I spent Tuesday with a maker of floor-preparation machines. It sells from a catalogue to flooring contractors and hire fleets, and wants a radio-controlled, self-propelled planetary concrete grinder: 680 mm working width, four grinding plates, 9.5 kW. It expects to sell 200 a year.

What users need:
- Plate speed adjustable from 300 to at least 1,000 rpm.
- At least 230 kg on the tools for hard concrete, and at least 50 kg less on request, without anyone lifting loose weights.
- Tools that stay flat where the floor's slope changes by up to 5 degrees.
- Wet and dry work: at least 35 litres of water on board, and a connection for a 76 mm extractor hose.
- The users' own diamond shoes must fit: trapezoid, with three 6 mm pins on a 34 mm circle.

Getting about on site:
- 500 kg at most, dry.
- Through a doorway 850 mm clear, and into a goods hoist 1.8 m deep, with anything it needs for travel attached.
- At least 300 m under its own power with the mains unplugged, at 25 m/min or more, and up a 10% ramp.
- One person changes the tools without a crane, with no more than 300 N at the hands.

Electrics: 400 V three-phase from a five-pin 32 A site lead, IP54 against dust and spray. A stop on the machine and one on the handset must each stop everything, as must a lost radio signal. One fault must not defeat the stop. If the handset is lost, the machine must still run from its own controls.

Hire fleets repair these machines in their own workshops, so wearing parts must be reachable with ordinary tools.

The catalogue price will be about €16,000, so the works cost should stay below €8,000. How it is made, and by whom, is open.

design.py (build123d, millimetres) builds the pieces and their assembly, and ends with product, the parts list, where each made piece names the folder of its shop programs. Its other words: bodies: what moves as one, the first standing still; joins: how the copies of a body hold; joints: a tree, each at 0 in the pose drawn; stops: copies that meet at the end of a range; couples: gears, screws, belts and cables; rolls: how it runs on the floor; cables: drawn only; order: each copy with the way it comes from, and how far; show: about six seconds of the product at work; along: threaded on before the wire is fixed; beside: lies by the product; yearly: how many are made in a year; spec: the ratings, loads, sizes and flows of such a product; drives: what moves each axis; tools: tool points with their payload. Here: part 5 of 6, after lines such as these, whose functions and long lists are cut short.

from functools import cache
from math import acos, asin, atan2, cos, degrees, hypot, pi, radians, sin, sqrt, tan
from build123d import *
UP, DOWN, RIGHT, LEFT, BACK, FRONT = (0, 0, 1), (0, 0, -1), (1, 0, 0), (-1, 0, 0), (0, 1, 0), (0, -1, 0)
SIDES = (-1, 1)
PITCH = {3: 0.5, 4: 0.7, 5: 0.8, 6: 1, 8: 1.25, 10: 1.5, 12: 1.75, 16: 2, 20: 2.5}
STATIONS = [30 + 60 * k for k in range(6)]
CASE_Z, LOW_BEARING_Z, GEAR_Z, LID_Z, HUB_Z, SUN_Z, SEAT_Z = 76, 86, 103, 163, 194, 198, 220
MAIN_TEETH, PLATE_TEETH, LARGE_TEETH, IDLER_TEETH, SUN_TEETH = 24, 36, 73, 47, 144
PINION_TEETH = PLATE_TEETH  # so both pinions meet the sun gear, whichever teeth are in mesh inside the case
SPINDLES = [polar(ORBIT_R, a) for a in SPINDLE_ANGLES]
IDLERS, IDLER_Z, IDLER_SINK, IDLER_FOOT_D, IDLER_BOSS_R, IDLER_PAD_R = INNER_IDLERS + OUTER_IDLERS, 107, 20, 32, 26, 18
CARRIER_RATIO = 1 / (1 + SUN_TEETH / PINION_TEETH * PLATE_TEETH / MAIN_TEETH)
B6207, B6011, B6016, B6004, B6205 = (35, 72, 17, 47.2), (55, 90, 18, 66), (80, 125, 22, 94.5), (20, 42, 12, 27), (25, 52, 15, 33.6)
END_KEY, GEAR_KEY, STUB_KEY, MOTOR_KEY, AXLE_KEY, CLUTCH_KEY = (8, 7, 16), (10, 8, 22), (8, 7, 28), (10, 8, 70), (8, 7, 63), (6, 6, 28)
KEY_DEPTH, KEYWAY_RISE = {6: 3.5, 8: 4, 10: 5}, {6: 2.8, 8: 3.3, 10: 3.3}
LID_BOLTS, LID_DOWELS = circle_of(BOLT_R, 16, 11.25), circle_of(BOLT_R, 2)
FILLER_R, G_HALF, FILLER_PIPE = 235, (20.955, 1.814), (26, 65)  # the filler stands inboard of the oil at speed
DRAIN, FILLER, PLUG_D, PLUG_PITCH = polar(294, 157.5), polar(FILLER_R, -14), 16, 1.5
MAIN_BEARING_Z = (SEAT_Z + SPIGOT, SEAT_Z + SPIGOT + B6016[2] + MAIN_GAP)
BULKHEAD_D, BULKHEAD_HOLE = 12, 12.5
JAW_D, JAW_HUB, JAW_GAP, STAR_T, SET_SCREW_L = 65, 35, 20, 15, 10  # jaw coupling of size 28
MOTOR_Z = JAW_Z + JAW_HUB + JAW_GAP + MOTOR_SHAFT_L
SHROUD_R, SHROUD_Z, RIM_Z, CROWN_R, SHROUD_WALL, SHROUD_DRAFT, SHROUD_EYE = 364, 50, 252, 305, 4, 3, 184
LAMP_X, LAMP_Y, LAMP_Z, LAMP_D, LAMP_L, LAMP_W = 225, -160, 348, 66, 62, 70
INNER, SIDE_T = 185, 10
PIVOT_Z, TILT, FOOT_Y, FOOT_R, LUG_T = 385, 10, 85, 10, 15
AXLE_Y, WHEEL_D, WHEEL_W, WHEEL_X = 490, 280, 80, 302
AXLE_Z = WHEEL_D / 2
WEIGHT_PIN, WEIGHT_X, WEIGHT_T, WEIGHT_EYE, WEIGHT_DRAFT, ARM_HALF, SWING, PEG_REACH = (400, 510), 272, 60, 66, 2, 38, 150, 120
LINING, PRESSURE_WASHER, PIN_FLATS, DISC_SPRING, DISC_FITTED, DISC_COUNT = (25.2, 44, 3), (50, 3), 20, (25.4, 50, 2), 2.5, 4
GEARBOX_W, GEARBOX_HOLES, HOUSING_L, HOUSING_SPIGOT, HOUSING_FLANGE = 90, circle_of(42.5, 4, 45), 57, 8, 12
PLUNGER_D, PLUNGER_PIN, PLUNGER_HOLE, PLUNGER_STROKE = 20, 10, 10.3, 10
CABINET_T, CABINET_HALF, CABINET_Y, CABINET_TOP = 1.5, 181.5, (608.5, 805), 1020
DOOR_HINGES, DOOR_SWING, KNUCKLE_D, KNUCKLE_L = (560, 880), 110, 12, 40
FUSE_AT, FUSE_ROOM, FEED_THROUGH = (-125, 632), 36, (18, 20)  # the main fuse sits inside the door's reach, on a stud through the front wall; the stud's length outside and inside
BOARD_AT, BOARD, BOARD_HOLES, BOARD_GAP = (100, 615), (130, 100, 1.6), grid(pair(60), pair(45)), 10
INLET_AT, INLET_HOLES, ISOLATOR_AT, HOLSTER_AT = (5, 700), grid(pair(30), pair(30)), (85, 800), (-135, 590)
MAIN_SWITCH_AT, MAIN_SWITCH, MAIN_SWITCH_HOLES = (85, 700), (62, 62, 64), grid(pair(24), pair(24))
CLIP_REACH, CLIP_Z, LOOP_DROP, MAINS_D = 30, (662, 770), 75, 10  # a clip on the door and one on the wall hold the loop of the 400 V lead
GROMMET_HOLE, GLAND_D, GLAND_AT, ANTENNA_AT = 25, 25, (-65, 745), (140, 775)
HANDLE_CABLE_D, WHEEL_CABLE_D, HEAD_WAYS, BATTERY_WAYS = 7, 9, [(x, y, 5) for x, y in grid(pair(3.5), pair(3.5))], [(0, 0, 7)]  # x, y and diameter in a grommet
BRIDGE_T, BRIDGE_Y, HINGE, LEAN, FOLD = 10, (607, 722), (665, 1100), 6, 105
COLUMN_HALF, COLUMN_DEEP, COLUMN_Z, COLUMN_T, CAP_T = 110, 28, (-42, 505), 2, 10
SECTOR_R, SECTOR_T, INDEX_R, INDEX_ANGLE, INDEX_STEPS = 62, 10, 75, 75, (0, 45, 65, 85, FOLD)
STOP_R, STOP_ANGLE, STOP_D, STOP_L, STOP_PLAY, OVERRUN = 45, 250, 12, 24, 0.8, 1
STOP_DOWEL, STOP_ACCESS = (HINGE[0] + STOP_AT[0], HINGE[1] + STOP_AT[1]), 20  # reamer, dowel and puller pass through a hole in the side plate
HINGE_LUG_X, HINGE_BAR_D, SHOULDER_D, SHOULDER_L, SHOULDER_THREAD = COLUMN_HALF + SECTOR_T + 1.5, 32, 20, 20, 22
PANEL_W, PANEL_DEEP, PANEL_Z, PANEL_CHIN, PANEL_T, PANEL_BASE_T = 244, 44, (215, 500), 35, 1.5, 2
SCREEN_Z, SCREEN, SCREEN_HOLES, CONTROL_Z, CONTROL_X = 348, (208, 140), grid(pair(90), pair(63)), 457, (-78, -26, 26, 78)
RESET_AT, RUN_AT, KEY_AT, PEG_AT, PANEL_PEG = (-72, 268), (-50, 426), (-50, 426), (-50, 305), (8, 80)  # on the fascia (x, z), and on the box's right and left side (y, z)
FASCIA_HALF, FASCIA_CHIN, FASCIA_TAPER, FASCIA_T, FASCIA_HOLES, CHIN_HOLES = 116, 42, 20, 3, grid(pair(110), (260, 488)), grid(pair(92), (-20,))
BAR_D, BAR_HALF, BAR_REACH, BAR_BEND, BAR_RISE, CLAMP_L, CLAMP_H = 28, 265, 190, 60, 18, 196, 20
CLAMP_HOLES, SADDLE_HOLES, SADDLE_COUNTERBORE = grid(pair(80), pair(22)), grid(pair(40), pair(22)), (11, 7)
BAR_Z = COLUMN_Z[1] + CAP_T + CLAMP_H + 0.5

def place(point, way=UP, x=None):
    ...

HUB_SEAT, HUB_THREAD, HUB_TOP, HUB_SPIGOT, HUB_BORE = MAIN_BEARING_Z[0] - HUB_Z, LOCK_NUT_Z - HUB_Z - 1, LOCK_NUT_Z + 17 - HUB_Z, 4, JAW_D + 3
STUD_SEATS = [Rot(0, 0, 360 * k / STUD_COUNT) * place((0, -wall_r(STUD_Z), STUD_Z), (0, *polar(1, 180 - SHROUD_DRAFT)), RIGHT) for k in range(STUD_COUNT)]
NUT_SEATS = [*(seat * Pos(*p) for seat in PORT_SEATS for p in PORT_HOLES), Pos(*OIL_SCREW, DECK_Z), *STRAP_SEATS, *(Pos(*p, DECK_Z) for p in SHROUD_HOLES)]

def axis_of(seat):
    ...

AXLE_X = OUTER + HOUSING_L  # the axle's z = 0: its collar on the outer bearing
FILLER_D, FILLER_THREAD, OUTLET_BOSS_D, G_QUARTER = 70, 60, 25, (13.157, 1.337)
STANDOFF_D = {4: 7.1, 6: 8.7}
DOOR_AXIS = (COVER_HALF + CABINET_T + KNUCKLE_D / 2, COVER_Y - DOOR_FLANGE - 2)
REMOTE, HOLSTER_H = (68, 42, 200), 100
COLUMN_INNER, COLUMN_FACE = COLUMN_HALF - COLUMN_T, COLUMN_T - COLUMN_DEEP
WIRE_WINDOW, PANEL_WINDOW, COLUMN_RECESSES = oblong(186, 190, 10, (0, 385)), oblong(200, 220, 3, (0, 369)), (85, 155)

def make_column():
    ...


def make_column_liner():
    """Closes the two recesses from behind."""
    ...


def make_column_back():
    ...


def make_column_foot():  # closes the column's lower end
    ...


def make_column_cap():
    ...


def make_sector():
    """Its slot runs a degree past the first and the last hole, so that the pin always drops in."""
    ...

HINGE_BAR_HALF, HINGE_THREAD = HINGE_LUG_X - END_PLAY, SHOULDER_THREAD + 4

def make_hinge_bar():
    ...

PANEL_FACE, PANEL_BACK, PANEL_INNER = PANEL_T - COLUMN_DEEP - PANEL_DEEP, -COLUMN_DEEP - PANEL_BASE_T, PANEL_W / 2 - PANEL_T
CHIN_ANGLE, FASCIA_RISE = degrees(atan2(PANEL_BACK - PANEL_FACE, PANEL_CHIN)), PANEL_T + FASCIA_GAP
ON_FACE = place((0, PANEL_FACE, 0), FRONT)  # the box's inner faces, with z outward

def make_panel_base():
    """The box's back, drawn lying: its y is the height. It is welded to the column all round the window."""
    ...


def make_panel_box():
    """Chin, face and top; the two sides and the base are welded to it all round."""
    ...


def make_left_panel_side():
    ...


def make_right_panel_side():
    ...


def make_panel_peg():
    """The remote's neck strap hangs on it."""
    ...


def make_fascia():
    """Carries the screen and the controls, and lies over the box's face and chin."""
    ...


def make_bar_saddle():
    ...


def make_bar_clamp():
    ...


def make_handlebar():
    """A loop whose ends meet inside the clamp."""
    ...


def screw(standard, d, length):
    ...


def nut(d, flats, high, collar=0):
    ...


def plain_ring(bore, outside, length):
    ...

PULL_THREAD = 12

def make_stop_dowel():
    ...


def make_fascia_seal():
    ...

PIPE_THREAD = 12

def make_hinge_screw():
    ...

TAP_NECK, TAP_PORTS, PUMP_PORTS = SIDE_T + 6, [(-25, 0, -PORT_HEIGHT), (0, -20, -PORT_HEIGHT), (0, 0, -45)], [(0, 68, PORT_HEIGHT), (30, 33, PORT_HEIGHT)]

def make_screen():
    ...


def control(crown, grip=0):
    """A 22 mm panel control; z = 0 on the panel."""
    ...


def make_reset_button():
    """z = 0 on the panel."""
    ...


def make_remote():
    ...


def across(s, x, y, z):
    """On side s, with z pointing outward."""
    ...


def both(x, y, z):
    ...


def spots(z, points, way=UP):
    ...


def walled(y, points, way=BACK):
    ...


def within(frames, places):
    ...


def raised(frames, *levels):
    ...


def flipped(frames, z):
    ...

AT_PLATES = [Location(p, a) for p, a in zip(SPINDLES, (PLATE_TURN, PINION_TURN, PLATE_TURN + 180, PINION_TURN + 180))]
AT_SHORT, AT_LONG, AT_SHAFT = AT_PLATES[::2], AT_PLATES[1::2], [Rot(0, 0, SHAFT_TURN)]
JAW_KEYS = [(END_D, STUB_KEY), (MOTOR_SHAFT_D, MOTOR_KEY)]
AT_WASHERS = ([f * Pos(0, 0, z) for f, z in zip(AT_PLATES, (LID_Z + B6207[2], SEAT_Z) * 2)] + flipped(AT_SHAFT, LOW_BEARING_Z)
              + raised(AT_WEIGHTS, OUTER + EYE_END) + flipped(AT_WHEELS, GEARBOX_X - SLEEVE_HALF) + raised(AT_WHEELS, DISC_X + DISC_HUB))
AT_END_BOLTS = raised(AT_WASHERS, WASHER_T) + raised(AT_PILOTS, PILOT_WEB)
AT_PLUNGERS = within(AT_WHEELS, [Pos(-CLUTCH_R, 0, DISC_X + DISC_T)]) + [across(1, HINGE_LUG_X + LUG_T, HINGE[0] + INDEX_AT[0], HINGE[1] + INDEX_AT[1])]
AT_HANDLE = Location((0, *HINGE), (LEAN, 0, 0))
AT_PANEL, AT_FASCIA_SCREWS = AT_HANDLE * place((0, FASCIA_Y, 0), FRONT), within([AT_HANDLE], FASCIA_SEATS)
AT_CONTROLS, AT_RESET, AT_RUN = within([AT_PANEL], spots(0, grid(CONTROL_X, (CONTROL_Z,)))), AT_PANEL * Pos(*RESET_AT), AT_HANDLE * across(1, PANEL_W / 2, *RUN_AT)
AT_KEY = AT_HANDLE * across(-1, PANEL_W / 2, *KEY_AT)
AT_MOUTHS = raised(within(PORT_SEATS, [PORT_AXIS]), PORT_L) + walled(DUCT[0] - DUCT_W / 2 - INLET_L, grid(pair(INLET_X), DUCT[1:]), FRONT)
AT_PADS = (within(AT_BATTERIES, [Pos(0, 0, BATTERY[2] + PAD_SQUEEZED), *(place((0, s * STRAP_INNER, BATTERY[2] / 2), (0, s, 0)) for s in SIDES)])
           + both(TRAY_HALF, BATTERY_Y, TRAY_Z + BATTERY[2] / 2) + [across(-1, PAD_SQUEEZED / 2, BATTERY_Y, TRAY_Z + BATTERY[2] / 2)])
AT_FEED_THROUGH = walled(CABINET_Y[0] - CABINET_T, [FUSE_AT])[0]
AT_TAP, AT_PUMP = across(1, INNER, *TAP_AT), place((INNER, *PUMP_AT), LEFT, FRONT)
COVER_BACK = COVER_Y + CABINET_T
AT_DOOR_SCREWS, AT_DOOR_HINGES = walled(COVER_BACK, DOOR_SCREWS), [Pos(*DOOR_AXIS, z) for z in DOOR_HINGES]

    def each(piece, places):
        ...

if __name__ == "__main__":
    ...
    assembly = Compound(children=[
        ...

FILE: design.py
        Pos(HOLSTER_AT[0], COVER_BACK + REMOTE[1] / 2 + 1, HOLSTER_AT[1]) * make_remote(),  # Remote-1
        # Handle
        AT_HANDLE * make_column(),  # Column-1
        AT_HANDLE * place((0, COLUMN_FACE, sum(COLUMN_RECESSES) / 2), BACK) * make_column_liner(),  # Column liner-1
        AT_HANDLE * place((0, COLUMN_DEEP, sum(COLUMN_Z) / 2), FRONT) * make_column_back(),  # Column back-1
        AT_HANDLE * Pos(0, 0, COLUMN_Z[1]) * make_column_cap(),  # Column cap-1
        AT_HANDLE * Pos(0, 0, COLUMN_Z[0]) * make_column_foot(),  # Column foot-1
        *each(make_sector(), [AT_HANDLE * place((x, 0, 0), RIGHT) for x in (-COLUMN_HALF - SECTOR_T, COLUMN_HALF)]),  # Sector
        AT_HANDLE * place((0, 0, 0), RIGHT) * make_hinge_bar(),  # Hinge bar-1
        *each(make_hinge_screw(), both(HINGE_BAR_HALF + SHOULDER_L, *HINGE)),  # Hinge screw
        *each(make_stop_dowel(), both(HINGE_LUG_X + LUG_T - STOP_L, *STOP_DOWEL)),  # Stop dowel
        AT_HANDLE * place((0, -COLUMN_DEEP, 0), FRONT) * make_panel_base(),  # Panel base-1
        AT_HANDLE * make_panel_box(),  # Panel box-1
        AT_HANDLE * place((-PANEL_W / 2, 0, 0), RIGHT) * make_left_panel_side(),  # Left panel side-1
        AT_HANDLE * place((PANEL_INNER, 0, 0), RIGHT) * make_right_panel_side(),  # Right panel side-1
        AT_HANDLE * across(-1, PANEL_INNER, *PEG_AT) * make_panel_peg(),  # Panel peg-1
        *each(plain_ring(4, STANDOFF_D[4], FASCIA_RISE), AT_FASCIA_SCREWS),  # Fascia nut
        AT_HANDLE * ON_FACE * Pos(0, 0, PANEL_T) * make_fascia_seal(),  # Fascia seal-1
        AT_HANDLE * make_fascia(),  # Fascia-1
        *each(screw("ISO7380", 4, 8), raised(AT_FASCIA_SCREWS, FASCIA_RISE + FASCIA_T)),  # Fascia screw
        AT_PANEL * Pos(0, SCREEN_Z) * make_screen(),  # Screen-1
        *each(screw("ISO7380", 4, 8), within([AT_PANEL * Pos(0, SCREEN_Z)], spots(-FASCIA_T, SCREEN_HOLES, DOWN))),  # Screen screw
        AT_RESET * make_reset_button(),  # Reset button-1
        AT_RUN * control([(11, 5), (11, 11, 2), (0, 11)]),  # Run button-1
        AT_KEY * control([(9, 5), (9, 10, -1), (0, 10)]),  # Key switch-1
        *each(control([(11, 5), (10, 22, -1), (0, 22)]), AT_CONTROLS[:2]),  # Speed dial
        AT_CONTROLS[2] * control([(9, 5), (9, 16), (20, 16), (20, 28, 8), (0, 28)]),  # Stop button-1
        AT_CONTROLS[3] * control([(0, 5)], 20),  # Mode switch-1
        *each(nut(22, 26, 5), flipped(AT_CONTROLS, -FASCIA_T) + walled(COVER_BACK, [ISOLATOR_AT]) + raised([AT_TAP], SIDE_T) + flipped([AT_RUN], -PANEL_T) + raised([AT_FEED_THROUGH], CABINET_T) + flipped([AT_KEY], -PANEL_T)),  # Control nut
        *each(make_bar_saddle(), raised([AT_HANDLE], BAR_Z - CLAMP_H - 0.5)),  # Bar saddle
        *each(screw("ISO4762", 6, 20), within([AT_HANDLE], spots(BAR_Z - 0.5 - SADDLE_COUNTERBORE[1], SADDLE_HOLES))),  # Saddle screw
        *each(make_bar_clamp(), flipped([AT_HANDLE], BAR_Z + CLAMP_H + 0.5)),  # Bar clamp
        *each(screw("ISO4762", 8, 35), within([AT_HANDLE], spots(BAR_Z + CLAMP_H + 0.5, CLAMP_HOLES))),  # Clamp screw
        AT_HANDLE * Location((0, 0, BAR_Z), (-BAR_RISE, 0, 0)) * make_handlebar(),  # Handlebar-1
    ])


# ================================================================ The product
def copies(name, *numbers):
    return [f"{name}-{n}" for group in numbers or (1,) for n in (group if hasattr(group, "__iter__") else (group,))]


def upto(first, last):
    return range(first, last + 1)


def made(material, finish, *names, **more):
    return {name: {"folder": name.lower().replace(" ", "_"), "material": material, "finish": finish, **more} for name in names}


def standard(size, *names):
    return {name: {"bought": size} for name in names}


def bought(what, material, finish, grams=None, threads=(), **more):
    return {"bought": what, "material": material, "finish": finish, **({"grams": grams} if grams else {}), **({"threads": list(threads)} if threads else {}), **more}


def thread(d, pitch, z0, z1, at=(0, 0), male=False):
    return {"male": male, "d": d, "pitch": pitch, "from": [*at, z0], "to": [*at, z1]}


def tapped(points, d, z0, z1):
    return [thread(d, PITCH[d], z0, z1, p) for p in points]


def bearing(name, what, grams):
    return {f"{name} {part}": bought(what, "bearing steel 100Cr6", "steel", round(grams * share)) for part, share in (("inner", 0.3), ("outer", 0.7))}


S235, S355, DC01, SS304, GEAR_STEEL, SHAFT_STEEL = "mild steel S235", "structural steel S355", "steel DC01", "stainless steel 304", "case-hardening steel 16MnCr5", "alloy steel 42CrMo4"
GREY, DARK, RED, ZINC, STEEL, BLACK = "#6b6e70 paint", "#26282d paint", "#b8232b paint", "zinc steel", "steel", "black plastic"
MAIN_MOTOR = "three-phase induction motor IEC 132 B5, 4-pole, 400 V 9.5 kW, IP55"
WHEEL_MOTOR = "brushless motor 24 V 400 W 1800 rpm with worm gear 50:1, Hall sensors and spring-applied brake"
PLUNGER, WHEEL, LAMP = "sprung index plunger M20 x 1.5, hardened pin 10, with rest position", "solid rubber wheel 280 x 80 on a steel rim", "LED ring lamp 24 V 10 W"
JACK = "weld-on screw jack, 50 square, 400 stroke, 300 kg, with crank and a swivel castor of 160"

PIECES = {
    **made("aluminium A356", "aluminium", "Gear case", "Case lid"),
    **made("cast iron", DARK, "Motor seat"),
    **made("cast iron", "#85888a paint", "Weight"),
    **made(GEAR_STEEL, STEEL, "Main gear", "Plate gear", "Pinion", "Large idler", "Idler", "Sun gear"),
    **made(GEAR_STEEL, STEEL, "Small plate gear", folder="main_gear"),
    **made(SHAFT_STEEL, STEEL, "Drive shaft", "Short spindle", "Long spindle", "Idler pin", "Axle"),
    **made("steel C45", STEEL, "Gear spacer", "Idler spacer", "Inner spacer", "Outer spacer", "Axle spacer"),

    **made("steel C45", STEEL, "Carrier hub", threads=[thread(B6016[0], 2, HUB_THREAD, HUB_TOP, male=True)]),
    **made("steel C45", ZINC, "Cushion sleeve", "Centring pilot", "Seal carrier", "Axle housing", "Wheel hub", "Clutch disc", "Pivot pin"),
    **made("aluminium 6061-T6", "aluminium", "Centre cap"),
    **made("aluminium 6063-T6", DARK, "Bar saddle", "Bar clamp"),
    **made("phosphor bronze", "bronze", "Bush", "Pivot bush"),
    **made(S235, ZINC, "End washer", "Pressure washer", "Oil cover", "Strap plate"),
    **made(DC01, ZINC, "Hood"),
    **made(S355, ZINC, "Tool plate", "Drive flange"),
    **made("rubber NR", "black rubber", "Cushion", "Buffer"),
    **made("rubber NR", "#4b4c50 rubber", "Skirt"),
    **made("rubber NBR", "black rubber", "Port gasket"),
    **made("fabric", "#2a2a2a fabric", "Skirt strap"),
    **made("ABS", "#707377 plastic", "Shroud"),
    **made(S235, GREY, "Guard", "Deck", "Pivot lug"),
    **made(S235, DARK, "Side plate", "Floor plate", "Bridge", "Hinge lug", "Foot bar", "Cable tray", "Dust duct", "Duct inlet", "Duct outlet", "Gearbox guard", "Port flange", "Port tube", "Lamp bracket"),
    **made(S355, DARK, "Weight pin", "Stop peg", "Hinge bar"),
    **made(S235, DARK, "Column", "Column liner", "Column back", "Column cap", "Column foot", "Sector", "Panel base", "Panel peg", "Jack plate", "Jack hook", "Jack arm"),
    **made(DC01, DARK, "Panel box", "Left panel side", "Right panel side", "Fascia", "Battery strap"),
    **made(DC01, RED, "Cabinet", "Cabinet side", "Cabinet frame", "Cabinet cover", "Holster", "Battery tray"),
    **made("aluminium 5052-H32", "aluminium", "Backplate"),
    **made(SS304, "stainless steel", "Tank front", "Tank back", "Left tank side", "Right tank side", "Left tank shoulder", "Right tank shoulder", "Tank bracket", "Filler neck", "Outlet boss", "Spout", "Handlebar"),
    **made("FR4", "green", "Control board"),
    **standard("ISO4762 M3x6", "Board screw"), **standard("ISO4762 M4x8", "Driver screw"), **standard("ISO4762 M4x12", "Pump screw"), **standard("ISO4762 M5x8", "Inverter screw"),
    **standard("ISO4762 M6x8", "Floor screw"), **standard("ISO4762 M6x10", "Hood screw", "Strap screw"), **standard("ISO4762 M6x12", "Backplate screw"),
    **standard("ISO4762 M5x16", "Shroud screw"), **standard("ISO4762 M6x20", "Saddle screw"), **standard("ISO10642 M6x20", "Seal carrier screw"), **standard("ISO4026 M8x10", "Set screw"),
    **standard("ISO4762 M8x16", "Gearbox guard screw"), **standard("ISO4762 M8x20", "Hub screw", "Wheel screw"), **standard("ISO4762 M8x30", "Lid screw"), **standard("ISO4762 M8x35", "Housing screw", "Clamp screw"),
    **standard("ISO4762 M8x50", "Cleat screw"), **standard("ISO4017 M12x40", "Jack bolt"), **standard("DIN315 M12", "Jack nut"),
    **standard("ISO4762 M10x35", "Guard screw"), **standard("ISO7089 M10", "Guard washer"), **standard("ISO7040 M10", "Guard nut"), **standard("ISO4762 M10x25", "Sun screw", "Deck screw"),
    **standard("ISO4017 M6x20", "Cap screw"), **standard("ISO4017 M10x25", "End bolt"), **standard("ISO4017 M10x35", "Cushion screw"), **standard("ISO4017 M12x35", "Motor bolt"),
    **standard("ISO7380 M4x8", "Fascia screw", "Screen screw"), **standard("ISO7380 M4x16", "Switch screw"), **standard("ISO4762 M4x20", "Filter screw"), **standard("ISO4762 M4x45", "Fan screw"),
    **standard("ISO7380 M5x6", "Rail screw"), **standard("ISO7380 M6x10", "Door screw"), **standard("ISO7380 M5x12", "Cover earth stud", "Shroud bolt"),
    **standard("ISO7380 M5x16", "Earth stud", "Inlet screw", "Skirt stud"), **standard("ISO7380 M6x12", "Lamp screw"), **standard("ISO7380 M6x16", "Tank screw"), **standard("ISO7380 M6x20", "Tie screw"),
    **standard("ISO10511 M4", "Fan nut"), **standard("ISO7040 M5", "Earth nut", "Inlet nut", "Stud nut"), **standard("ISO7040 M20", "Pivot nut"), **standard("ISO7089 M6", "Tie shim"),
    **standard("STANDOFF M4x5", "Fascia nut"), **standard("CLINCH M6", "Tie nut"), **standard("STANDOFF M6x8", "Standoff"), **standard("STANDOFF M6x6", "Door post"),
    **standard("ISO2338 8x20", "Lid dowel"), **standard("MAGNET 20x5", "Magnet"), **standard("ORING 68x2.5", "Cap seal"),
    **bearing("Idler bearing", "ball bearing 6004-2RS C3", 69), **bearing("Axle bearing", "ball bearing 6205-2RS", 128),
    **bearing("Spindle bearing", "ball bearing 6207-2RS C3", 290), **bearing("Shaft bearing", "ball bearing 6011-2RS", 390), **bearing("Main bearing", "ball bearing 6016-2RS C3", 860),
    **{name: bought("parallel key DIN 6885 A {} x {} x {}".format(*key), "steel C45", STEEL)
       for name, key in (("End key", END_KEY), ("Gear key", GEAR_KEY), ("Stub key", STUB_KEY), ("Motor key", MOTOR_KEY), ("Axle key", AXLE_KEY), ("Clutch key", CLUTCH_KEY))},
    **{name: bought(f"wedge-lock washer DIN 25201 M{d}", "spring steel", ZINC) for name, d in (("Lock washer", 10), ("Cushion washer", 10), ("Wheel washer", 8), ("Motor washer", 12))},
    "Plug ring": bought("sealing ring DIN 7603 A 16 x 20", "copper", "copper"),
    "Valve ring": bought("sealing ring DIN 7603 A 13 x 18", "copper", "copper"),
    "V-ring": bought("V-ring seal VA-250", "rubber NBR", "black rubber"),
    "Dust ring": bought("V-ring seal VA-45", "rubber NBR", "black rubber"),
    "Hood seal": bought("self-adhesive foam tape 10 x 11", "foam", "black foam"),
    "Hood grommet": bought("grommet for a 32 mm hole and a 26 mm pipe", "rubber NBR", "black rubber"),
    "Lid gasket": bought("O-ring cord 2.5, 70 Shore A, vulcanised into a ring", "rubber NBR", "black rubber"),
    "Filler ring": bought("sealing ring DIN 7603 A 21 x 26", "copper", "copper"),
    "Filler pipe": bought("pipe extension G1/2 x 65 with inner hexagon", "brass C360", "brass", None, [thread(*G_HALF, 0, -PIPE_THREAD, male=True), thread(*G_HALF, FILLER_PIPE[1], FILLER_PIPE[1] - PIPE_THREAD - 2)]),
    "Grease nipple": bought("bulkhead grease nipple DIN 71412, M12 x 1", "steel C45", ZINC, 20, [thread(BULKHEAD_D, 1, 0, -16, male=True)]),
    "Stop dowel": bought("pull dowel ISO 8735 12 x 24, tapped M6", "steel C45", STEEL, None, tapped([(0, 0)], 6, STOP_L, STOP_L - PULL_THREAD)),
    "Friction washer": bought("friction washer 25 x 44 x 3, moulded brake lining, friction 0.35", "phenolic", "#4a3b30 plastic", 6),
    "Disc spring": bought("disc spring DIN 2093 B 50, 50 x 25.4 x 2, 3.4 high when free", "spring steel", "blackened steel"),
    "Cable cleat": bought("half of a two-bolt cable cleat for 19 to 22 mm cable", "PA6-GF30", BLACK),
    "Jack": bought(JACK, S235, DARK, 2200),
    "Jack leg": bought(JACK, S235, ZINC, 3300),
    "Fascia seal": bought("self-adhesive closed-cell EPDM foam tape 6 x 5", "foam", "black foam"),
    "Hose cuff": bought("cuff of a 50 mm dust hose", "rubber EPDM", "black rubber"),
    "Hose clip": bought("worm-drive hose clip DIN 3017, 50 to 70", SS304, "stainless steel"),
    "Battery pad": bought("self-adhesive foam pad 46 x 100 x 6", "foam", "black foam"),
    "Earth lock washer": bought("serrated lock washer DIN 6798 A M5", "spring steel", ZINC),
    "Earth lug": bought("ring cable lug M5 for 4 mm2", "copper", "tin"),
    "Tube plug": bought("ribbed plug for tube 30 x 2", "rubber EPDM", "black rubber"),
    "Spindle seal": bought("radial lip seal 45 x 62 x 8", "rubber NBR", "black rubber", 18),
    "Shaft seal": bought("radial lip seal 55 x 80 x 8", "rubber NBR", "black rubber", 32),
    "Hub lock nut": bought("shaft lock nut KM16, M80 x 2, with nylon insert", "steel C45", STEEL, 400, [thread(B6016[0], 2, 0, 15)]),
    "Oil plug": bought("sealing plug DIN 908 M16 x 1.5", "steel C45", ZINC, 22, [thread(PLUG_D, PLUG_PITCH, 0, -12, male=True)]),
    "Breather": bought("breather plug G1/2 with wing, two-way valve, filter and dipstick", "brass C360", "brass", 80, [thread(*G_HALF, 0, -PIPE_THREAD, male=True)]),
    **{name: bought(f"steel hub of a jaw coupling, size 28, bore {d} with keyway", "steel C45", "blackened steel", None,
                    [{"male": False, "d": 8, "pitch": PITCH[8], "from": [JAW_D / 2, 0, JAW_HUB / 2], "to": [d / 2 + KEYWAY_RISE[key[0]], 0, JAW_HUB / 2]}])
       for name, (d, key) in zip(("Shaft coupling hub", "Motor coupling hub"), JAW_KEYS)},
    "Coupling star": bought("star of a jaw coupling, size 28, 98 Shore A, 160 N m", "TPU", "#c0281e plastic"),
    "Hinge screw": bought("shoulder screw ISO 7379 20 x 20, M16", "alloy steel 42CrMo4", "blackened steel", 150, [thread(16, 2, -SHOULDER_L, -SHOULDER_L - SHOULDER_THREAD, male=True)]),
    "Diamond shoe": bought("metal-bond diamond grinding shoe, trapezoid, two segments", "steel C45", "#b9a13c paint", 150),
    "Motor": bought(MAIN_MOTOR, "aluminium A380", "#1b1b1f paint", 58000),
    "Motor shaft": bought(MAIN_MOTOR, "steel C45", STEEL, 17000),
    "Gearmotor": bought(WHEEL_MOTOR, "aluminium A380", "#a9adb0 paint", 7500, [t for s in SIDES for t in tapped(GEARBOX_HOLES, 8, s * GEARBOX_W / 2, s * (GEARBOX_W / 2 - 16))]),
    "Gearmotor output": bought(WHEEL_MOTOR, "steel C45", STEEL, 480),
    "Plunger body": bought(PLUNGER, "steel C45", "blackened steel", 50, [thread(PLUNGER_D, 1.5, 0, -LUG_T, male=True)]),
    "Plunger pin": bought(PLUNGER, "steel C45", BLACK, 45),
    "Rim": bought(WHEEL, S235, ZINC, 1600),
    "Tyre": bought(WHEEL, "rubber NR", "#a9a9ab rubber", 2900),
    "Lamp": bought(LAMP, "aluminium A380", "#1b1b1f paint", 260, [{"male": False, "d": 6, "pitch": 1, "from": [s * LAMP_W / 2, 0, 0], "to": [s * (LAMP_W / 2 - 10), 0, 0]} for s in SIDES]),
    "Lamp lens": bought(LAMP, "PC", "#e6e8d8 plastic", 20),
    "Shroud nut": bought("flanged press-in nut M5 for plastics, knurled", "brass C360", "brass", 2, [thread(5, PITCH[5], 0.2 - SHROUD_WALL, 1.5)]),
    "Nozzle": bought("elbow flat-fan mist nozzle M12 x 1 for 8 mm hose, 0.4 l/min at 3 bar, with drip stop", "brass C360", "chrome", 40, [thread(12, 1, 0, -16, male=True)]),
    "Nozzle nut": bought("flanged press-in nut M12 x 1 for plastics, knurled", "brass C360", "brass", 5, [thread(BULKHEAD_D, 1, 0.2 - SHROUD_WALL, 1.5)]),
    "Spout clip": bought("rubber-lined pipe clip DIN 3016 for 8 mm pipe", SS304, "stainless steel", 5),
    "Drain cock": bought("ball valve G1/4 with hose tail", "brass C360", "chrome", 70, [thread(*G_QUARTER, 0, -10, male=True)]),
    "Water tap": bought("needle valve for 8 mm hose with a free branch, 22 mm panel mounting", "brass C360", "chrome", 180, [thread(22, 1, 0, TAP_NECK, male=True)]),
    "Water pump": bought("diaphragm pump 24 V 15 W, 3 bar, with bypass, IP55", "PA6-GF30", BLACK, 380),
    "Bulkhead nut": bought("lock nut M12 x 1", "brass C360", "chrome", 2, [thread(12, 1, 0, 3)]),
    "Water valve": bought("direct-acting solenoid valve G1/4, 24 V 5 W, normally closed", "brass C360", "brass", 220, [thread(*G_QUARTER, 0, -10, male=True)]),
    "Filler cap": bought("vented filler cap M60 x 2", "PP", BLACK, 40, [thread(FILLER_THREAD, 2, 0, -12, male=True)]),
    "Battery": bought("sealed lead-acid battery 12 V 26 Ah", "ABS", BLACK, 8200),
    "Grommet": bought("sealing grommet for a 25 mm hole and four 5 mm cables", "rubber EPDM", "black rubber", 5),
    "Battery grommet": bought("sealing grommet for a 25 mm hole and a 7 mm cable", "rubber EPDM", "black rubber", 5),
    "Door seal": bought("self-adhesive closed-cell EPDM foam tape 12 x 6", "foam", "black foam"),
    "Door hinge pin": bought("weld-on lift-off hinge 80, half with pin and 110 degree stop", S235, RED),
    "Door hinge socket": bought("weld-on lift-off hinge 80, half with socket", S235, RED),
    "Door washer": bought("bonded sealing washer M6", "stainless steel 304", "stainless steel"),
    **{name: bought(f"snap-in cable gland IP68 for a 25 mm hole and a {d} mm cable", "PA6", BLACK) for name, d in (("Cord grip", HANDLE_CABLE_D), ("Wheel cord grip", WHEEL_CABLE_D))},
    "Gland": bought("cable gland M25 x 1.5", "PA6", BLACK, 18, [thread(GLAND_D, 1.5, 0, -9, male=True)]),
    "Gland nut": bought("gland lock nut M25 x 1.5", "PA6", BLACK, 3, [thread(GLAND_D, 1.5, 0, 4)]),
    "Cable clip": bought(f"self-adhesive stand-off clip for a {MAINS_D} mm cable", "PA6", BLACK),
    "Inverter": bought("frequency inverter 400 V 11 kW 25 A, loss 300 W, with heat sink and fan, Modbus, safe torque off", "aluminium A380", "#3a3d42 paint", 4500),
    "Wheel driver": bought("brushless motor driver 24 V 30 A, 60 A peak, Modbus, with brake output and safe torque off", "aluminium 6063-T6", "#1b1b1f paint", 330),
    "Receiver": bought("radio receiver 433 MHz 24 V with two force-guided stop relays", "ABS", "#e0a21b plastic", 180),
    "Antenna": bought("stub antenna 433 MHz, M12 x 1", "ABS", BLACK, 15, [thread(12, 1, 0, -10, male=True)]),
    "Remote": bought("push-button radio remote 433 MHz, IP65, with stop button, on its own four AA cells", "PA6", "#e0a21b plastic", 380),
    "DIN rail": bought("DIN rail 35 x 7.5, 170 long", "galvanised steel DX51D", ZINC, 55),
    "Breaker": bought("residual-current circuit breaker, type B for inverters, with overload trip, 4-pole 400 V 32 A 30 mA", "PA6-GF30 V0", "#dcdcd8 plastic", 450),
    "Main switch": bought("switch-disconnector 4-pole 400 V 40 A, door mounting, with terminal covers", "PA6-GF30 V0", "#3a3d42 plastic", 260, tapped(MAIN_SWITCH_HOLES, 4, 0, -10)),
    "Switch handle": bought("rotary handle IP65 for a switch-disconnector, takes a padlock", "PA6-GF30 V0", "#c0281e plastic", 70),
    "Contactor": bought("contactor 3-pole 400 V 32 A with mirror contact, coil 24 V 2.4 W", "PA6-GF30 V0", "#dcdcd8 plastic", 480),
    "Charger breaker": bought("circuit breaker 1P+N 230 V 6 A", "PA6-GF30 V0", "#dcdcd8 plastic", 120),
    "Charger": bought("battery charger 230 V to 24 V 8 A, with output fuse", "aluminium 5052-H32", "aluminium", 1000),
    "Safety relay": bought("two-channel safety relay 24 V 2 W, four contacts, with cross-fault detection, feedback loop and monitored reset", "PA6-GF30 V0", "#e0c21b plastic", 190),
    "Feed-through": bought("insulated feed-through stud 24 V 100 A, IP67, 22 mm panel mounting", "PA6-GF30 V0", "#c0281e plastic", 45, [thread(22, 1, 0, 12, male=True), *tapped([(0, 0)], 5, FEED_THROUGH[1], FEED_THROUGH[1] - 9)]),
    "Battery fuse": bought("stud fuse 24 V 60 A, M5", "PA6-GF30 V0", "#c0281e plastic", 15, [thread(5, PITCH[5], 0, -7, male=True)]),
    "Battery isolator": bought("battery isolator switch 24 V 100 A, IP65, 22 mm panel mounting", "PA6-GF30 V0", "#c0281e plastic", 130, [thread(22, 1, 0, 12, male=True)]),
    "Control fuse": bought("fuse holder with fuse 10 x 38, 24 V 6 A", "PA6-GF30 V0", "#dcdcd8 plastic", 70),
    "Drive relay": bought("power relay 24 V 80 A with mirror contact, coil 24 V 2.4 W", "PA6-GF30 V0", "#dcdcd8 plastic", 250),
    "Terminal block": bought("distribution terminal block 80 A", "PA6 V0", "#2f5fb0 plastic", 70),
    "Board post": bought("hexagon spacer M3 x 10, male-female", "brass C360", "brass", 2, [thread(3, 0.5, 0, -6, male=True), thread(3, 0.5, BOARD_GAP, BOARD_GAP - 7)]),
    "Fan": bought("fan 120 x 25, 24 V 5 W", "PBT-GF30", BLACK, 160),
    "Air filter": bought("louvred fan filter 120 with mat and gasket, IP54", "PP", BLACK, 70),
    "Mains inlet": bought("appliance inlet IEC 60309 3P+N+E 415 V 32 A, IP67, with gasket", "PA6 V0", "#e2601c plastic", 220),
    "Screen": bought("touch screen 7 inch 24 V 6 W, front IP65, with gasket", "ABS", BLACK, 600, tapped(SCREEN_HOLES, 4, 0, 6.5)),
    "Speed dial": bought("panel potentiometer 22 mm, 10k, IP65", "PA6", BLACK, 35, [thread(22, 1, 0, -12, male=True)]),
    "Stop button": bought("emergency stop button 22 mm, latching, two opening contacts, 24 V 6 A, IP65", "PA6", "#c0281e plastic", 50, [thread(22, 1, 0, -12, male=True)]),
    "Mode switch": bought("selector switch 22 mm, off, local, remote, six poles, 24 V 6 A, IP65", "PA6", BLACK, 40, [thread(22, 1, 0, -12, male=True)]),
    "Run button": bought("hold-to-run push button 22 mm, two contacts, 24 V 6 A, IP65", "PA6", BLACK, 35, [thread(22, 1, 0, -12, male=True)]),
    "Key switch": bought("key switch 22 mm, off and on, two poles, key comes out only at off, 24 V 6 A, IP65", "PA6", BLACK, 45, [thread(22, 1, 0, -12, male=True)]),
    "Reset button": bought("push button 12 mm, 24 V 2 A, IP65", SS304, "stainless steel", 10, [thread(BULKHEAD_D, 1, 0, -10, male=True)]),
    "Control nut": bought("ring nut M22 x 1", "PA6", BLACK, 2, [thread(22, 1, 0, 5)]),
}

FOUR, TWO = upto(1, 4), (1, 2)
SPINDLE_NAMES = ["Short spindle-1", "Long spindle-1", "Short spindle-2", "Long spindle-2"]
GEAR_NAMES = ["Small plate gear-1", "Plate gear-1", "Small plate gear-2", "Plate gear-2"]
IDLER_NAMES = [*copies("Large idler", TWO), *copies("Idler", TWO)]
SHROUD_NUTS, STUDS, LID_SCREWS = (upto(1, len(places)) for places in (NUT_SEATS, STUD_SEATS, LID_BOLTS))
PILOT_BOLTS = upto(len(AT_WASHERS) + 1, len(AT_END_BOLTS))


def ends(*numbers):
    return [c for name in ("End washer", "Lock washer", "End bolt") for c in copies(name, *numbers)]


def sleeves(k):
    """Plate k's sleeves to the flange, and to the plate."""
    return upto(3 * k - 2, 3 * k), upto(3 * k + 10, 3 * k + 12)


def plate_body(k):
    return [SPINDLE_NAMES[k - 1], GEAR_NAMES[k - 1], *(f"{name}-{k}" for name in ("Gear spacer", "Gear key", "End key", "Dust ring", "Drive flange", "Centring pilot", "Cushion", "Tool plate")),
            *copies("Spindle bearing inner", k, k + 4), *ends(k), *(f"{name}-{PILOT_BOLTS[k - 1]}" for name in ("Lock washer", "End bolt")),
            *(c for name in ("Cushion sleeve", "Cushion washer", "Cushion screw") for c in copies(name, *sleeves(k))), *copies("Magnet", upto(6 * k - 5, 6 * k)), *copies("Diamond shoe", sleeves(k)[0]),
            *([f"Pinion-{k // 2}", f"End key-{4 + k // 2}"] if k % 2 == 0 else [])]


def wheel_body(k):
    return [*(f"{name}-{k}" for name in ("Gearmotor output", "Axle", "Axle key", "Axle spacer", "Wheel hub", "Clutch key", "Clutch disc", "Plunger body", "Rim", "Tyre")), *copies("Bush", 4 + k, 6 + k),
            *copies("Axle bearing inner", 2 * k - 1, 2 * k), *ends(7 + k, 9 + k), *(c for name in ("Wheel washer", "Wheel screw") for c in copies(name, upto(4 * k - 3, 4 * k)))]


BODIES = {
    "chassis": copies("Side plate", TWO),
    "head": ["Motor seat-1", "Sun gear-1", "Motor-1", "Deck-1", "Shroud-1", "Oil cover-1", "Nozzle-1", "Nozzle nut-1", "Spout-1", "Spout clip-1", "Skirt-1", "Outer spacer-1", "V-ring-1", *copies("Sun screw", upto(1, 6)), *copies("Motor washer", FOUR), *copies("Motor bolt", FOUR),
             *copies("Deck screw", upto(1, 8)), *copies("Shroud screw", upto(1, 6)), *copies("Shroud bolt", upto(1, 13)), *copies("Shroud nut", SHROUD_NUTS), *copies("Skirt stud", STUDS), *copies("Stud nut", STUDS),
             *copies("Skirt strap", FOUR), *copies("Strap plate", FOUR), *copies("Lamp screw", upto(1, 8)),
             *(c for name in ("Main bearing outer", "Pivot lug", "Pivot bush", "Port gasket", "Port flange", "Port tube", "Hose cuff", "Hose clip", "Lamp bracket", "Lamp", "Lamp lens") for c in copies(name, TWO))],
    "drive shaft": ["Motor shaft-1", "Motor key-1", "Motor coupling hub-1", "Coupling star-1", "Shaft coupling hub-1", *copies("Set screw", TWO), "Stub key-1", "Drive shaft-1", "Main gear-1", "Gear key-5",
                    "Shaft bearing inner-1", "Spindle bearing inner-9", *ends(5)],
    "carrier": ["Gear case-1", "Lid gasket-1", "Case lid-1", "Centre cap-1", "Carrier hub-1", "Shaft seal-1", "Shaft bearing outer-1", "Inner spacer-1", "Hub lock nut-1", "Oil plug-1", "Plug ring-1", "Filler pipe-1", "Breather-1",
                *copies("Lid screw", LID_SCREWS), *copies("Cap seal", upto(1, 5)), *copies("Cap screw", upto(1, 8)), *copies("Seal carrier screw", upto(1, 16)), *copies("Hub screw", upto(1, 6)),
                *copies("Spindle seal", upto(1, 6)), *copies("Spindle bearing outer", upto(1, 9)), *copies("Idler bearing inner", upto(1, 8)), "Hood-1", "Hood seal-1", "Hood grommet-1", *copies("Hood screw", upto(1, 8)),
                *(c for name in ("Lid dowel", "Filler ring", "Grease nipple", "Bulkhead nut", "Main bearing inner") for c in copies(name, TWO)), *(c for name in ("Seal carrier", "Idler pin", "Idler spacer") for c in copies(name, FOUR))],
    **{f"plate {k}": plate_body(k) for k in FOUR},
    **{f"idler {k}": [IDLER_NAMES[k - 1], *copies("Idler bearing outer", 2 * k - 1, 2 * k)] for k in FOUR},
    **{f"{side} wheel": wheel_body(k) for k, side in zip(TWO, ("left", "right"))},
    **{f"{side} weight": [f"Weight-{k}", *copies("Bush", k, 2 + k)] for k, side in zip(TWO, ("left", "right"))},
    "door": ["Cabinet cover-1", "Door seal-1", "Holster-1", "Remote-1", "Mains inlet-1", "Main switch-1", "Switch handle-1", "Battery isolator-1", "Control nut-5", "Cable clip-1", *copies("Fan nut", upto(1, 16)),
             "Cover earth stud-1", "Earth lock washer-4", "Earth lug-6", "Earth nut-4", *copies("Fan screw", upto(1, 8)), *copies("Filter screw", upto(1, 8)),
             *(c for name in ("Door hinge socket", "Fan") for c in copies(name, TWO)), *(c for name in ("Air filter", "Inlet screw", "Inlet nut", "Switch screw") for c in copies(name, FOUR))],
    **{f"door screw {k}": [f"Door screw-{k}", f"Door washer-{k}"] for k in TWO},
    "left clutch": ["Plunger pin-1"], "right clutch": ["Plunger pin-2"], "index pin": ["Plunger pin-3"],
    "handle": ["Column-1", "Column liner-1", "Column back-1", "Column cap-1", "Hinge bar-1", "Panel base-1", "Panel box-1", "Fascia-1", "Screen-1", "Stop button-1", "Mode switch-1", "Bar saddle-1", "Bar clamp-1", "Handlebar-1", *copies("Cord grip", 4, 5, 6),
               "Column foot-1", "Left panel side-1", "Right panel side-1", "Panel peg-1", "Fascia seal-1", "Reset button-1", "Bulkhead nut-4", "Run button-1", "Control nut-7", "Key switch-1", "Control nut-9", *copies("Fascia nut", upto(1, 6)), *copies("Fascia screw", upto(1, 6)),
               *(c for name in ("Sector", "Hinge screw", "Speed dial") for c in copies(name, TWO)), *(c for name in ("Screen screw", "Control nut", "Saddle screw", "Clamp screw") for c in copies(name, FOUR))],
}


def joined(how, these, those):
    """Each of these to the one of those in the same place, or to the only one."""
    return [[a, b, how] for a, b in zip(these, those * len(these) if len(those) == 1 else those, strict=True)]


TANK_SEAMS = [("Tank front-1", "Tank back-1"), *((f"{side} tank {part}-1", other) for side in ("Left", "Right") for part, other in
                                                  (("side", "Tank back-1"), ("side", "Tank front-1"), ("shoulder", "Tank front-1"), ("shoulder", f"{side} tank side-1")))]
PANEL_SIDES = ["Left panel side-1", "Right panel side-1"]
SWITCHGEAR = ("Breaker", "Contactor", "Charger breaker", "Safety relay", "Charger", "Control fuse", "Drive relay", "Terminal block")
# Each screw in a tapped hole that has no lock washer goes in with medium thread locker
# The case holds 8.5 litres of SAE 140 oil, which covers the teeth's lower edges at rest. At speed it stands round the wall, outside radius 245, and one gear of every mesh dips in it; it is drained with the machine tipped.
# The bearings are sealed and greased for life, and the room between each lip seal and its bearing is packed with grease. The sun gear is greased through the hood's two nipples, and the pivot and wheel bushes
# and the centring pilots by hand; the weights' bushes run dry, beside their linings. Oil and grease are not drawn
JOINS = [
    # MIG fillet welds
    *(j for k in TWO for j in joined("weld", ["Floor plate-1", "Bridge-1", *copies("Foot bar", TWO), "Cable tray-1", "Dust duct-1", f"Weight pin-{k}", f"Stop peg-{k}"], [f"Side plate-{k}"])),
    *joined("weld", copies("Hinge lug", TWO), ["Bridge-1"]), *joined("weld", [*copies("Duct inlet", TWO), "Duct outlet-1"], ["Dust duct-1"]),
    *joined("weld", copies("Pivot lug", TWO), ["Deck-1"]), *joined("weld", copies("Port tube", TWO), copies("Port flange", TWO)),
    *joined("weld", ["Jack plate-1", "Jack-1", *copies("Jack hook", TWO)], ["Jack arm-1"]), *joined("weld", copies("Jack hook", TWO), ["Jack plate-1"]),
    # The seams of the column and of the panel's box are welded tight along their whole length
    *joined("weld", ["Column liner-1", "Column back-1", "Column cap-1", "Column foot-1", "Hinge bar-1", "Panel base-1", *copies("Sector", TWO)], ["Column-1"]), ["Column foot-1", "Column back-1", "weld"], ["Column cap-1", "Column back-1", "weld"],
    *joined("weld", ["Panel box-1", *PANEL_SIDES], ["Panel base-1"]), *joined("weld", PANEL_SIDES, ["Panel box-1"]), ["Panel peg-1", "Left panel side-1", "weld"],
    # TIG welds
    *([a, b, "weld"] for a, b in TANK_SEAMS), *joined("weld", copies("Tank bracket", TWO) + copies("Outlet boss", TWO), ["Tank back-1"]), ["Filler neck-1", "Tank front-1", "weld"],
    # The cabinet's seams are welded tight along their whole length
    *joined("weld", copies("Cabinet side", TWO), ["Cabinet-1"]), *joined("weld", ["Cabinet-1", *copies("Cabinet side", TWO)], ["Cabinet frame-1"]),
    *joined("weld", copies("Door hinge pin", TWO), ["Cabinet side-2"]), *joined("weld", ["Holster-1", *copies("Door hinge socket", TWO)], ["Cabinet cover-1"]),
    # Bearings, seals, bushes, dowels and clinch parts
    *joined("press", copies("Spindle bearing outer", FOUR, 9) + copies("Idler pin", FOUR) + copies("Lid dowel", TWO), ["Gear case-1"]),
    *joined("press", copies("Spindle seal", FOUR), copies("Seal carrier", FOUR)), *joined("press", copies("Dust ring", FOUR), SPINDLE_NAMES),
    *joined("press", copies("Spindle seal", 5, 6) + ["Shaft seal-1"], ["Case lid-1"]), ["V-ring-1", "Motor seat-1", "press"],
    *joined("press", copies("Spindle bearing inner", upto(1, 9)) + ["Shaft bearing inner-1"], SPINDLE_NAMES * 2 + ["Drive shaft-1"] * 2),
    *joined("press", copies("Main bearing outer", TWO), ["Motor seat-1"]), *joined("press", copies("Main bearing inner", TWO), ["Carrier hub-1"]),
    *(j for k in FOUR for side, seat in (("outer", IDLER_NAMES[k - 1]), ("inner", f"Idler pin-{k}")) for j in joined("press", copies(f"Idler bearing {side}", 2 * k - 1, 2 * k), [seat])),
    *joined("press", copies("Axle bearing inner", FOUR), copies("Axle", 1, 1, 2, 2)),
    *joined("press", copies("Pivot bush", TWO) + copies("Bush", upto(1, 8)), copies("Pivot lug", TWO) + copies("Weight", TWO, TWO) + copies("Wheel hub", TWO, TWO)),
    *joined("press", copies("Stop dowel", TWO), copies("Hinge lug", TWO)), *joined("press", copies("Tube plug", FOUR), copies("Foot bar", 1, 1, 2, 2)),
    *joined("press", copies("Tie nut", TWO) + copies("Standoff", FOUR), ["Cabinet-1"]), *joined("press", copies("Door post", TWO), ["Cabinet frame-1"]),
    *joined("press", [*copies("Shroud nut", SHROUD_NUTS), "Nozzle nut-1"], ["Shroud-1"]), *joined("press", copies("Fascia nut", upto(1, 6)), ["Panel box-1"]),
    # Cuffs are pushed on by hand; pads, clips and foam seals stick with their own adhesive, magnets with retaining compound, buffers with contact adhesive
    *joined("press", copies("Hose cuff", FOUR), copies("Port tube", TWO) + copies("Duct inlet", TWO)), *joined("clamp", copies("Hose clip", FOUR), copies("Hose cuff", FOUR)),
    *joined("snap", ["Grommet-1", "Battery grommet-1", *copies("Wheel cord grip", TWO), *copies("Cord grip", upto(1, 6))], ["Cabinet-1"] * 7 + ["Column-1"] * 3), ["Hood grommet-1", "Hood-1", "snap"],
    *joined("glue", copies("Buffer", FOUR), copies("Pivot pin", TWO) + copies("Stop peg", TWO)), *joined("glue", copies("Cable clip", TWO), ["Cabinet cover-1", "Cabinet side-2"]),
    ["Hood seal-1", "Hood-1", "glue"], ["Door seal-1", "Cabinet cover-1", "glue"], ["Fascia seal-1", "Panel box-1", "glue"], *joined("glue", copies("Battery pad", upto(1, 9)), copies("Battery strap", 1, 1, 1, 2, 2, 2) + ["Battery tray-1"] * 2 + ["Battery-1"]),
    *joined("glue", copies("Magnet", upto(1, 24)), [f"Tool plate-{k}" for k in FOUR for _ in STATIONS]), *joined("magnet", copies("Diamond shoe", upto(1, 12)), copies("Magnet", range(1, 24, 2))),
    *joined("sew", copies("Skirt strap", FOUR), ["Skirt-1"]), ["Bar clamp-1", "Handlebar-1", "clamp"], ["Spout clip-1", "Spout-1", "clamp"], ["Remote-1", "Holster-1", "rests"],
    *joined("snap", [f"{name}-1" for name in SWITCHGEAR], copies("DIN rail", 1, 1, 1, 1, 2, 2, 2, 2)),
]


def hinge(name, parent, at, axis, **more):
    return {"name": name, "type": "hinge", "on": parent, "moves": name, "at": list(at), "axis": list(axis), **more}


def plunger(name, parent, k):
    return {"name": name, "type": "slide", "on": parent, "moves": name, "at": list(AT_PLUNGERS[k].position), "axis": list(axis_of(AT_PLUNGERS[k])), "range": [0, PLUNGER_STROKE], "holds_by": [f"Plunger body-{k + 1}", f"Plunger pin-{k + 1}"]}


DOOR_SCREW_TURNS = 11
JOINTS = [
    hinge("head", "chassis", (0, 0, PIVOT_Z), RIGHT, range=[-TILT, TILT], holds_by="load"),  # nothing holds it: it floats between its stops, to lie flat on the floor
    hinge("drive shaft", "head", (0, 0, MOTOR_Z), UP),
    hinge("carrier", "head", (0, 0, MAIN_BEARING_Z[1]), UP),
    *(hinge(f"plate {k}", "carrier", (*p, GEAR_Z), UP) for k, p in enumerate(SPINDLES, 1)),
    *(hinge(f"idler {k}", "carrier", (*p, IDLER_Z), UP) for k, p in enumerate(IDLERS, 1)),
    *(hinge(f"{side} wheel", "chassis", (s * AXLE_X, AXLE_Y, AXLE_Z), RIGHT) for s, side in zip(SIDES, ("left", "right"))),
    *(hinge(f"{side} weight", "chassis", (s * WEIGHT_X, *WEIGHT_PIN), LEFT, range=[0, SWING], holds_by=[f"Friction washer-{2 * k}", f"Bush-{2 + k}"]) for k, s, side in zip(TWO, SIDES, ("left", "right"))),
    plunger("left clutch", "left wheel", 0), plunger("right clutch", "right wheel", 1), plunger("index pin", "chassis", 2),
    hinge("handle", "chassis", (0, *HINGE), LEFT, range=[-OVERRUN, FOLD + OVERRUN], after={"index pin": PLUNGER_STROKE}, holds_by=["Plunger pin-3", "Sector-2"]),
    hinge("door", "chassis", (*DOOR_AXIS, DOOR_HINGES[0]), DOWN, range=[0, DOOR_SWING], after={f"door screw {k}": DOOR_SCREW_TURNS * 360 for k in TWO}, holds_by="hand"),
    *(hinge(f"door screw {k}", "chassis", AT_DOOR_SCREWS[k - 1].position, BACK, type="screw", pitch=PITCH[6], range=[0, DOOR_SCREW_TURNS * 360], comes_out=True) for k in TWO),
]
SLIP = 1 - CARRIER_RATIO  # the drive shaft's turns against the carrier
COUPLES = [
    *({"follows": f"idler {k}", "drive": "drive shaft", "ratio": -SLIP * MAIN_TEETH / LARGE_TEETH, "between": [f"Large idler-{k}", "Main gear-1"], "planet": True} for k in TWO),
    *({"follows": f"plate {2 * k}", "drive": f"idler {k}", "ratio": -LARGE_TEETH / PLATE_TEETH, "between": [f"Plate gear-{k}", f"Large idler-{k}"]} for k in TWO),
    *({"follows": f"idler {k + 2}", "drive": f"idler {k}", "ratio": -LARGE_TEETH / IDLER_TEETH, "between": [f"Idler-{k}", f"Large idler-{k}"]} for k in TWO),
    *({"follows": f"plate {2 * k - 1}", "drive": f"idler {k + 2}", "ratio": -IDLER_TEETH / MAIN_TEETH, "between": [f"Small plate gear-{k}", f"Idler-{k}"]} for k in TWO),
    {"follows": "carrier", "drive": "plate 2", "ratio": PINION_TEETH / SUN_TEETH, "between": ["Sun gear-1", "Pinion-1"], "planet": True},
]


# ---------------------------------------------------------------- Order of assembly
def put(name, numbers=1, way=UP, travel=60):
    return {"put": copies(name, numbers), "from": list(way), "travel": travel}


def put_unit(names, numbers, way=UP, travel=60):
    return {"put": [c for name in names for c in copies(name, numbers)], "from": list(way), "travel": travel}


def put_bearing(name, numbers, way=UP, travel=60):
    return put_unit((f"{name} inner", f"{name} outer"), numbers, way, travel)


def put_from_behind(name, numbers, rise):
    """Comes in level from the back, and then drops or rises into its place."""
    return {"put": copies(name, numbers), "path": [[0, 0, rise], [0, 200, 0]]}


def put_over_tray(name, numbers, back):
    """Comes up behind the cable tray, forward over it, and up into the cabinet's floor."""
    return {"put": copies(name, numbers), "path": [[0, 0, -20], [0, back, 0], [0, 0, -200]]}


def put_ends(numbers, way):
    return [put("End washer", numbers, way, 12), put("Lock washer", numbers, way, 12), put("End bolt", numbers, way, 28)]


def group(name, steps, way=UP, travel=0):
    return [{"group": name, "steps": steps}, {"put": [f"@{name}"], "from": list(way), "travel": travel}]


def radial(frame):
    return Plane(frame).x_dir


def spindle_steps(k):
    return [*group(f"spindle {k}", [{"put": [SPINDLE_NAMES[k - 1]]}, put_bearing("Spindle bearing", k, UP, 140)], DOWN, 160),
            *group(f"seal {k}", [put("Seal carrier", k), put("Spindle seal", k, UP, 15), put("Cap seal", k, UP, 10)], DOWN, 50), put("Seal carrier screw", upto(4 * k - 3, 4 * k), DOWN, 25),
            put("Gear key", k, radial(AT_PLATES[k - 1]), 10)]


def coupling_steps(k):
    lower, upper = sleeves(k)
    return [*group(f"tool plate {k}", [put("Tool plate", k), put("Magnet", upto(6 * k - 5, 6 * k), DOWN, 10), *group(f"cushion {k}", [put("Cushion", k), put("Cushion sleeve", lower, DOWN, 25), put("Cushion sleeve", upper, UP, 25)], UP, 20),
                                       put("Cushion washer", upper, UP, 10), put("Cushion screw", upper, UP, 40)], DOWN, 60),
            put("Cushion washer", lower, DOWN, 15), put("Cushion screw", lower, DOWN, 45), put("Diamond shoe", lower, DOWN, 12)]


def wheel_steps(k, out, inward):
    return [{"group": f"gearmotor {k}", "steps": [put_unit(("Gearmotor", "Gearmotor output"), k), put("Gearbox guard", k, inward, 95), put("Gearbox guard screw", (2 * k - 1, 2 * k), inward, 20)]},
            {"put": [f"@gearmotor {k}"], "path": [[4 * inward[0], 0, 0], [0, 0, -360]]},
            *group(f"axle {k}", [put("Axle housing", k), put_bearing("Axle bearing", 2 * k, out, 20), put("Axle spacer", k, inward), put_bearing("Axle bearing", 2 * k - 1, inward, 20), put("Axle", k, out, 170),
                                 put("Axle key", k, BACK, 10)], out, 120),
            put("Housing screw", upto(4 * k - 3, 4 * k), out, 60), *put_ends(7 + k, inward),
            *group(f"hub {k}", [put("Wheel hub", k), put("Bush", 4 + k, inward, 20), put("Bush", 6 + k, out, 20)], out, 80), put("Clutch key", k, BACK, 10), put("Clutch disc", k, out, 40), *put_ends(9 + k, out),
            put_unit(("Plunger body", "Plunger pin"), k, out, 30), put_unit(("Rim", "Tyre"), k, out, 120), *(put(name, upto(4 * k - 3, 4 * k), out, 80) for name in ("Wheel washer", "Wheel screw"))]


def weight_steps(k, out, inward):
    return [put("Friction washer", 2 * k - 1, out, 100), *group(f"weight {k}", [put("Weight", k), put("Bush", k, inward, 20), put("Bush", 2 + k, out, 20)], out, 100), put("Friction washer", 2 * k, out, 25),
            put("Pressure washer", k, out, 20), *(put("Disc spring", DISC_COUNT * (k - 1) + n, out, 15) for n in upto(1, DISC_COUNT)), *put_ends(5 + k, out)]


def stick_pad(k):
    return put("Battery pad", k, -axis_of(AT_PADS[k - 1]), 10)


def cuff_steps(numbers):
    return [put(name, k, axis_of(AT_MOUTHS[k - 1]), 35) for k in numbers for name in ("Hose cuff", "Hose clip")]


HANDS = ((1, LEFT, RIGHT), (2, RIGHT, LEFT))
COLUMN_UP, COLUMN_OUT = axis_of(AT_HANDLE), axis_of(AT_PANEL)

# All the gears are meshed and tried in the open case; the lid only enters the five bearings, which float in it, and is placed by one dowel and one slot.
CARRIER_STEPS = [
    put("Gear case"), put("Idler pin", FOUR, UP, 100), put("Lid dowel", TWO, UP, 20), put("Plug ring", 1, DOWN, 10), put("Oil plug", 1, DOWN, 20),
    *(step for k in FOUR for step in spindle_steps(k)), put_bearing("Spindle bearing", 9, DOWN, 30), put("Small plate gear", TWO, UP, 100), put("Plate gear", TWO, UP, 130),
    *group("drive shaft", [put("Drive shaft"), put("Gear key", 5, radial(AT_SHAFT[0]), 10), put("Main gear", 1, DOWN, 60)], UP, 150),
    *put_ends(5, DOWN), *group("cap", [put("Centre cap"), put("Cap seal", 5, UP, 10)], DOWN, 30), put("Cap screw", upto(1, 8), DOWN, 25),
    *(step for k in FOUR for step in group(f"idler {k}", [{"put": [IDLER_NAMES[k - 1]]}, put_bearing("Idler bearing", 2 * k, DOWN, 30), put_bearing("Idler bearing", 2 * k - 1, DOWN, 20)], UP, 130)),
    put("Idler spacer", FOUR, UP, 60), put("Gear spacer", FOUR, UP, 100), put_bearing("Spindle bearing", upto(5, 8), UP, 70), put_bearing("Shaft bearing", 1, UP, 70), *put_ends((1, 3), UP), put("Lid gasket", 1, UP, 160),
    *group("lid", [put("Case lid"), put("Spindle seal", (5, 6), DOWN, 40)], UP, 200), put("Lid screw", LID_SCREWS, UP, 35), put("Filler ring", 1, UP, 10), put("Filler pipe", 1, UP, 20), put("Shaft seal", 1, UP, 60),
    put("Stub key", 1, radial(AT_SHAFT[0]), 10), put("Shaft coupling hub", 1, UP, 40), put("Set screw", 1, radial(AT_SHAFT[0]), 20), put("Coupling star", 1, UP, 20), put("Carrier hub", 1, UP, 130), put("Hub screw", upto(1, 6), UP, 120),
    *(put("End key", 4 + k, radial(f), 10) for k, f in enumerate(AT_LONG, 1)), put("Pinion", TWO, UP, 50), *put_ends((2, 4), UP),
]
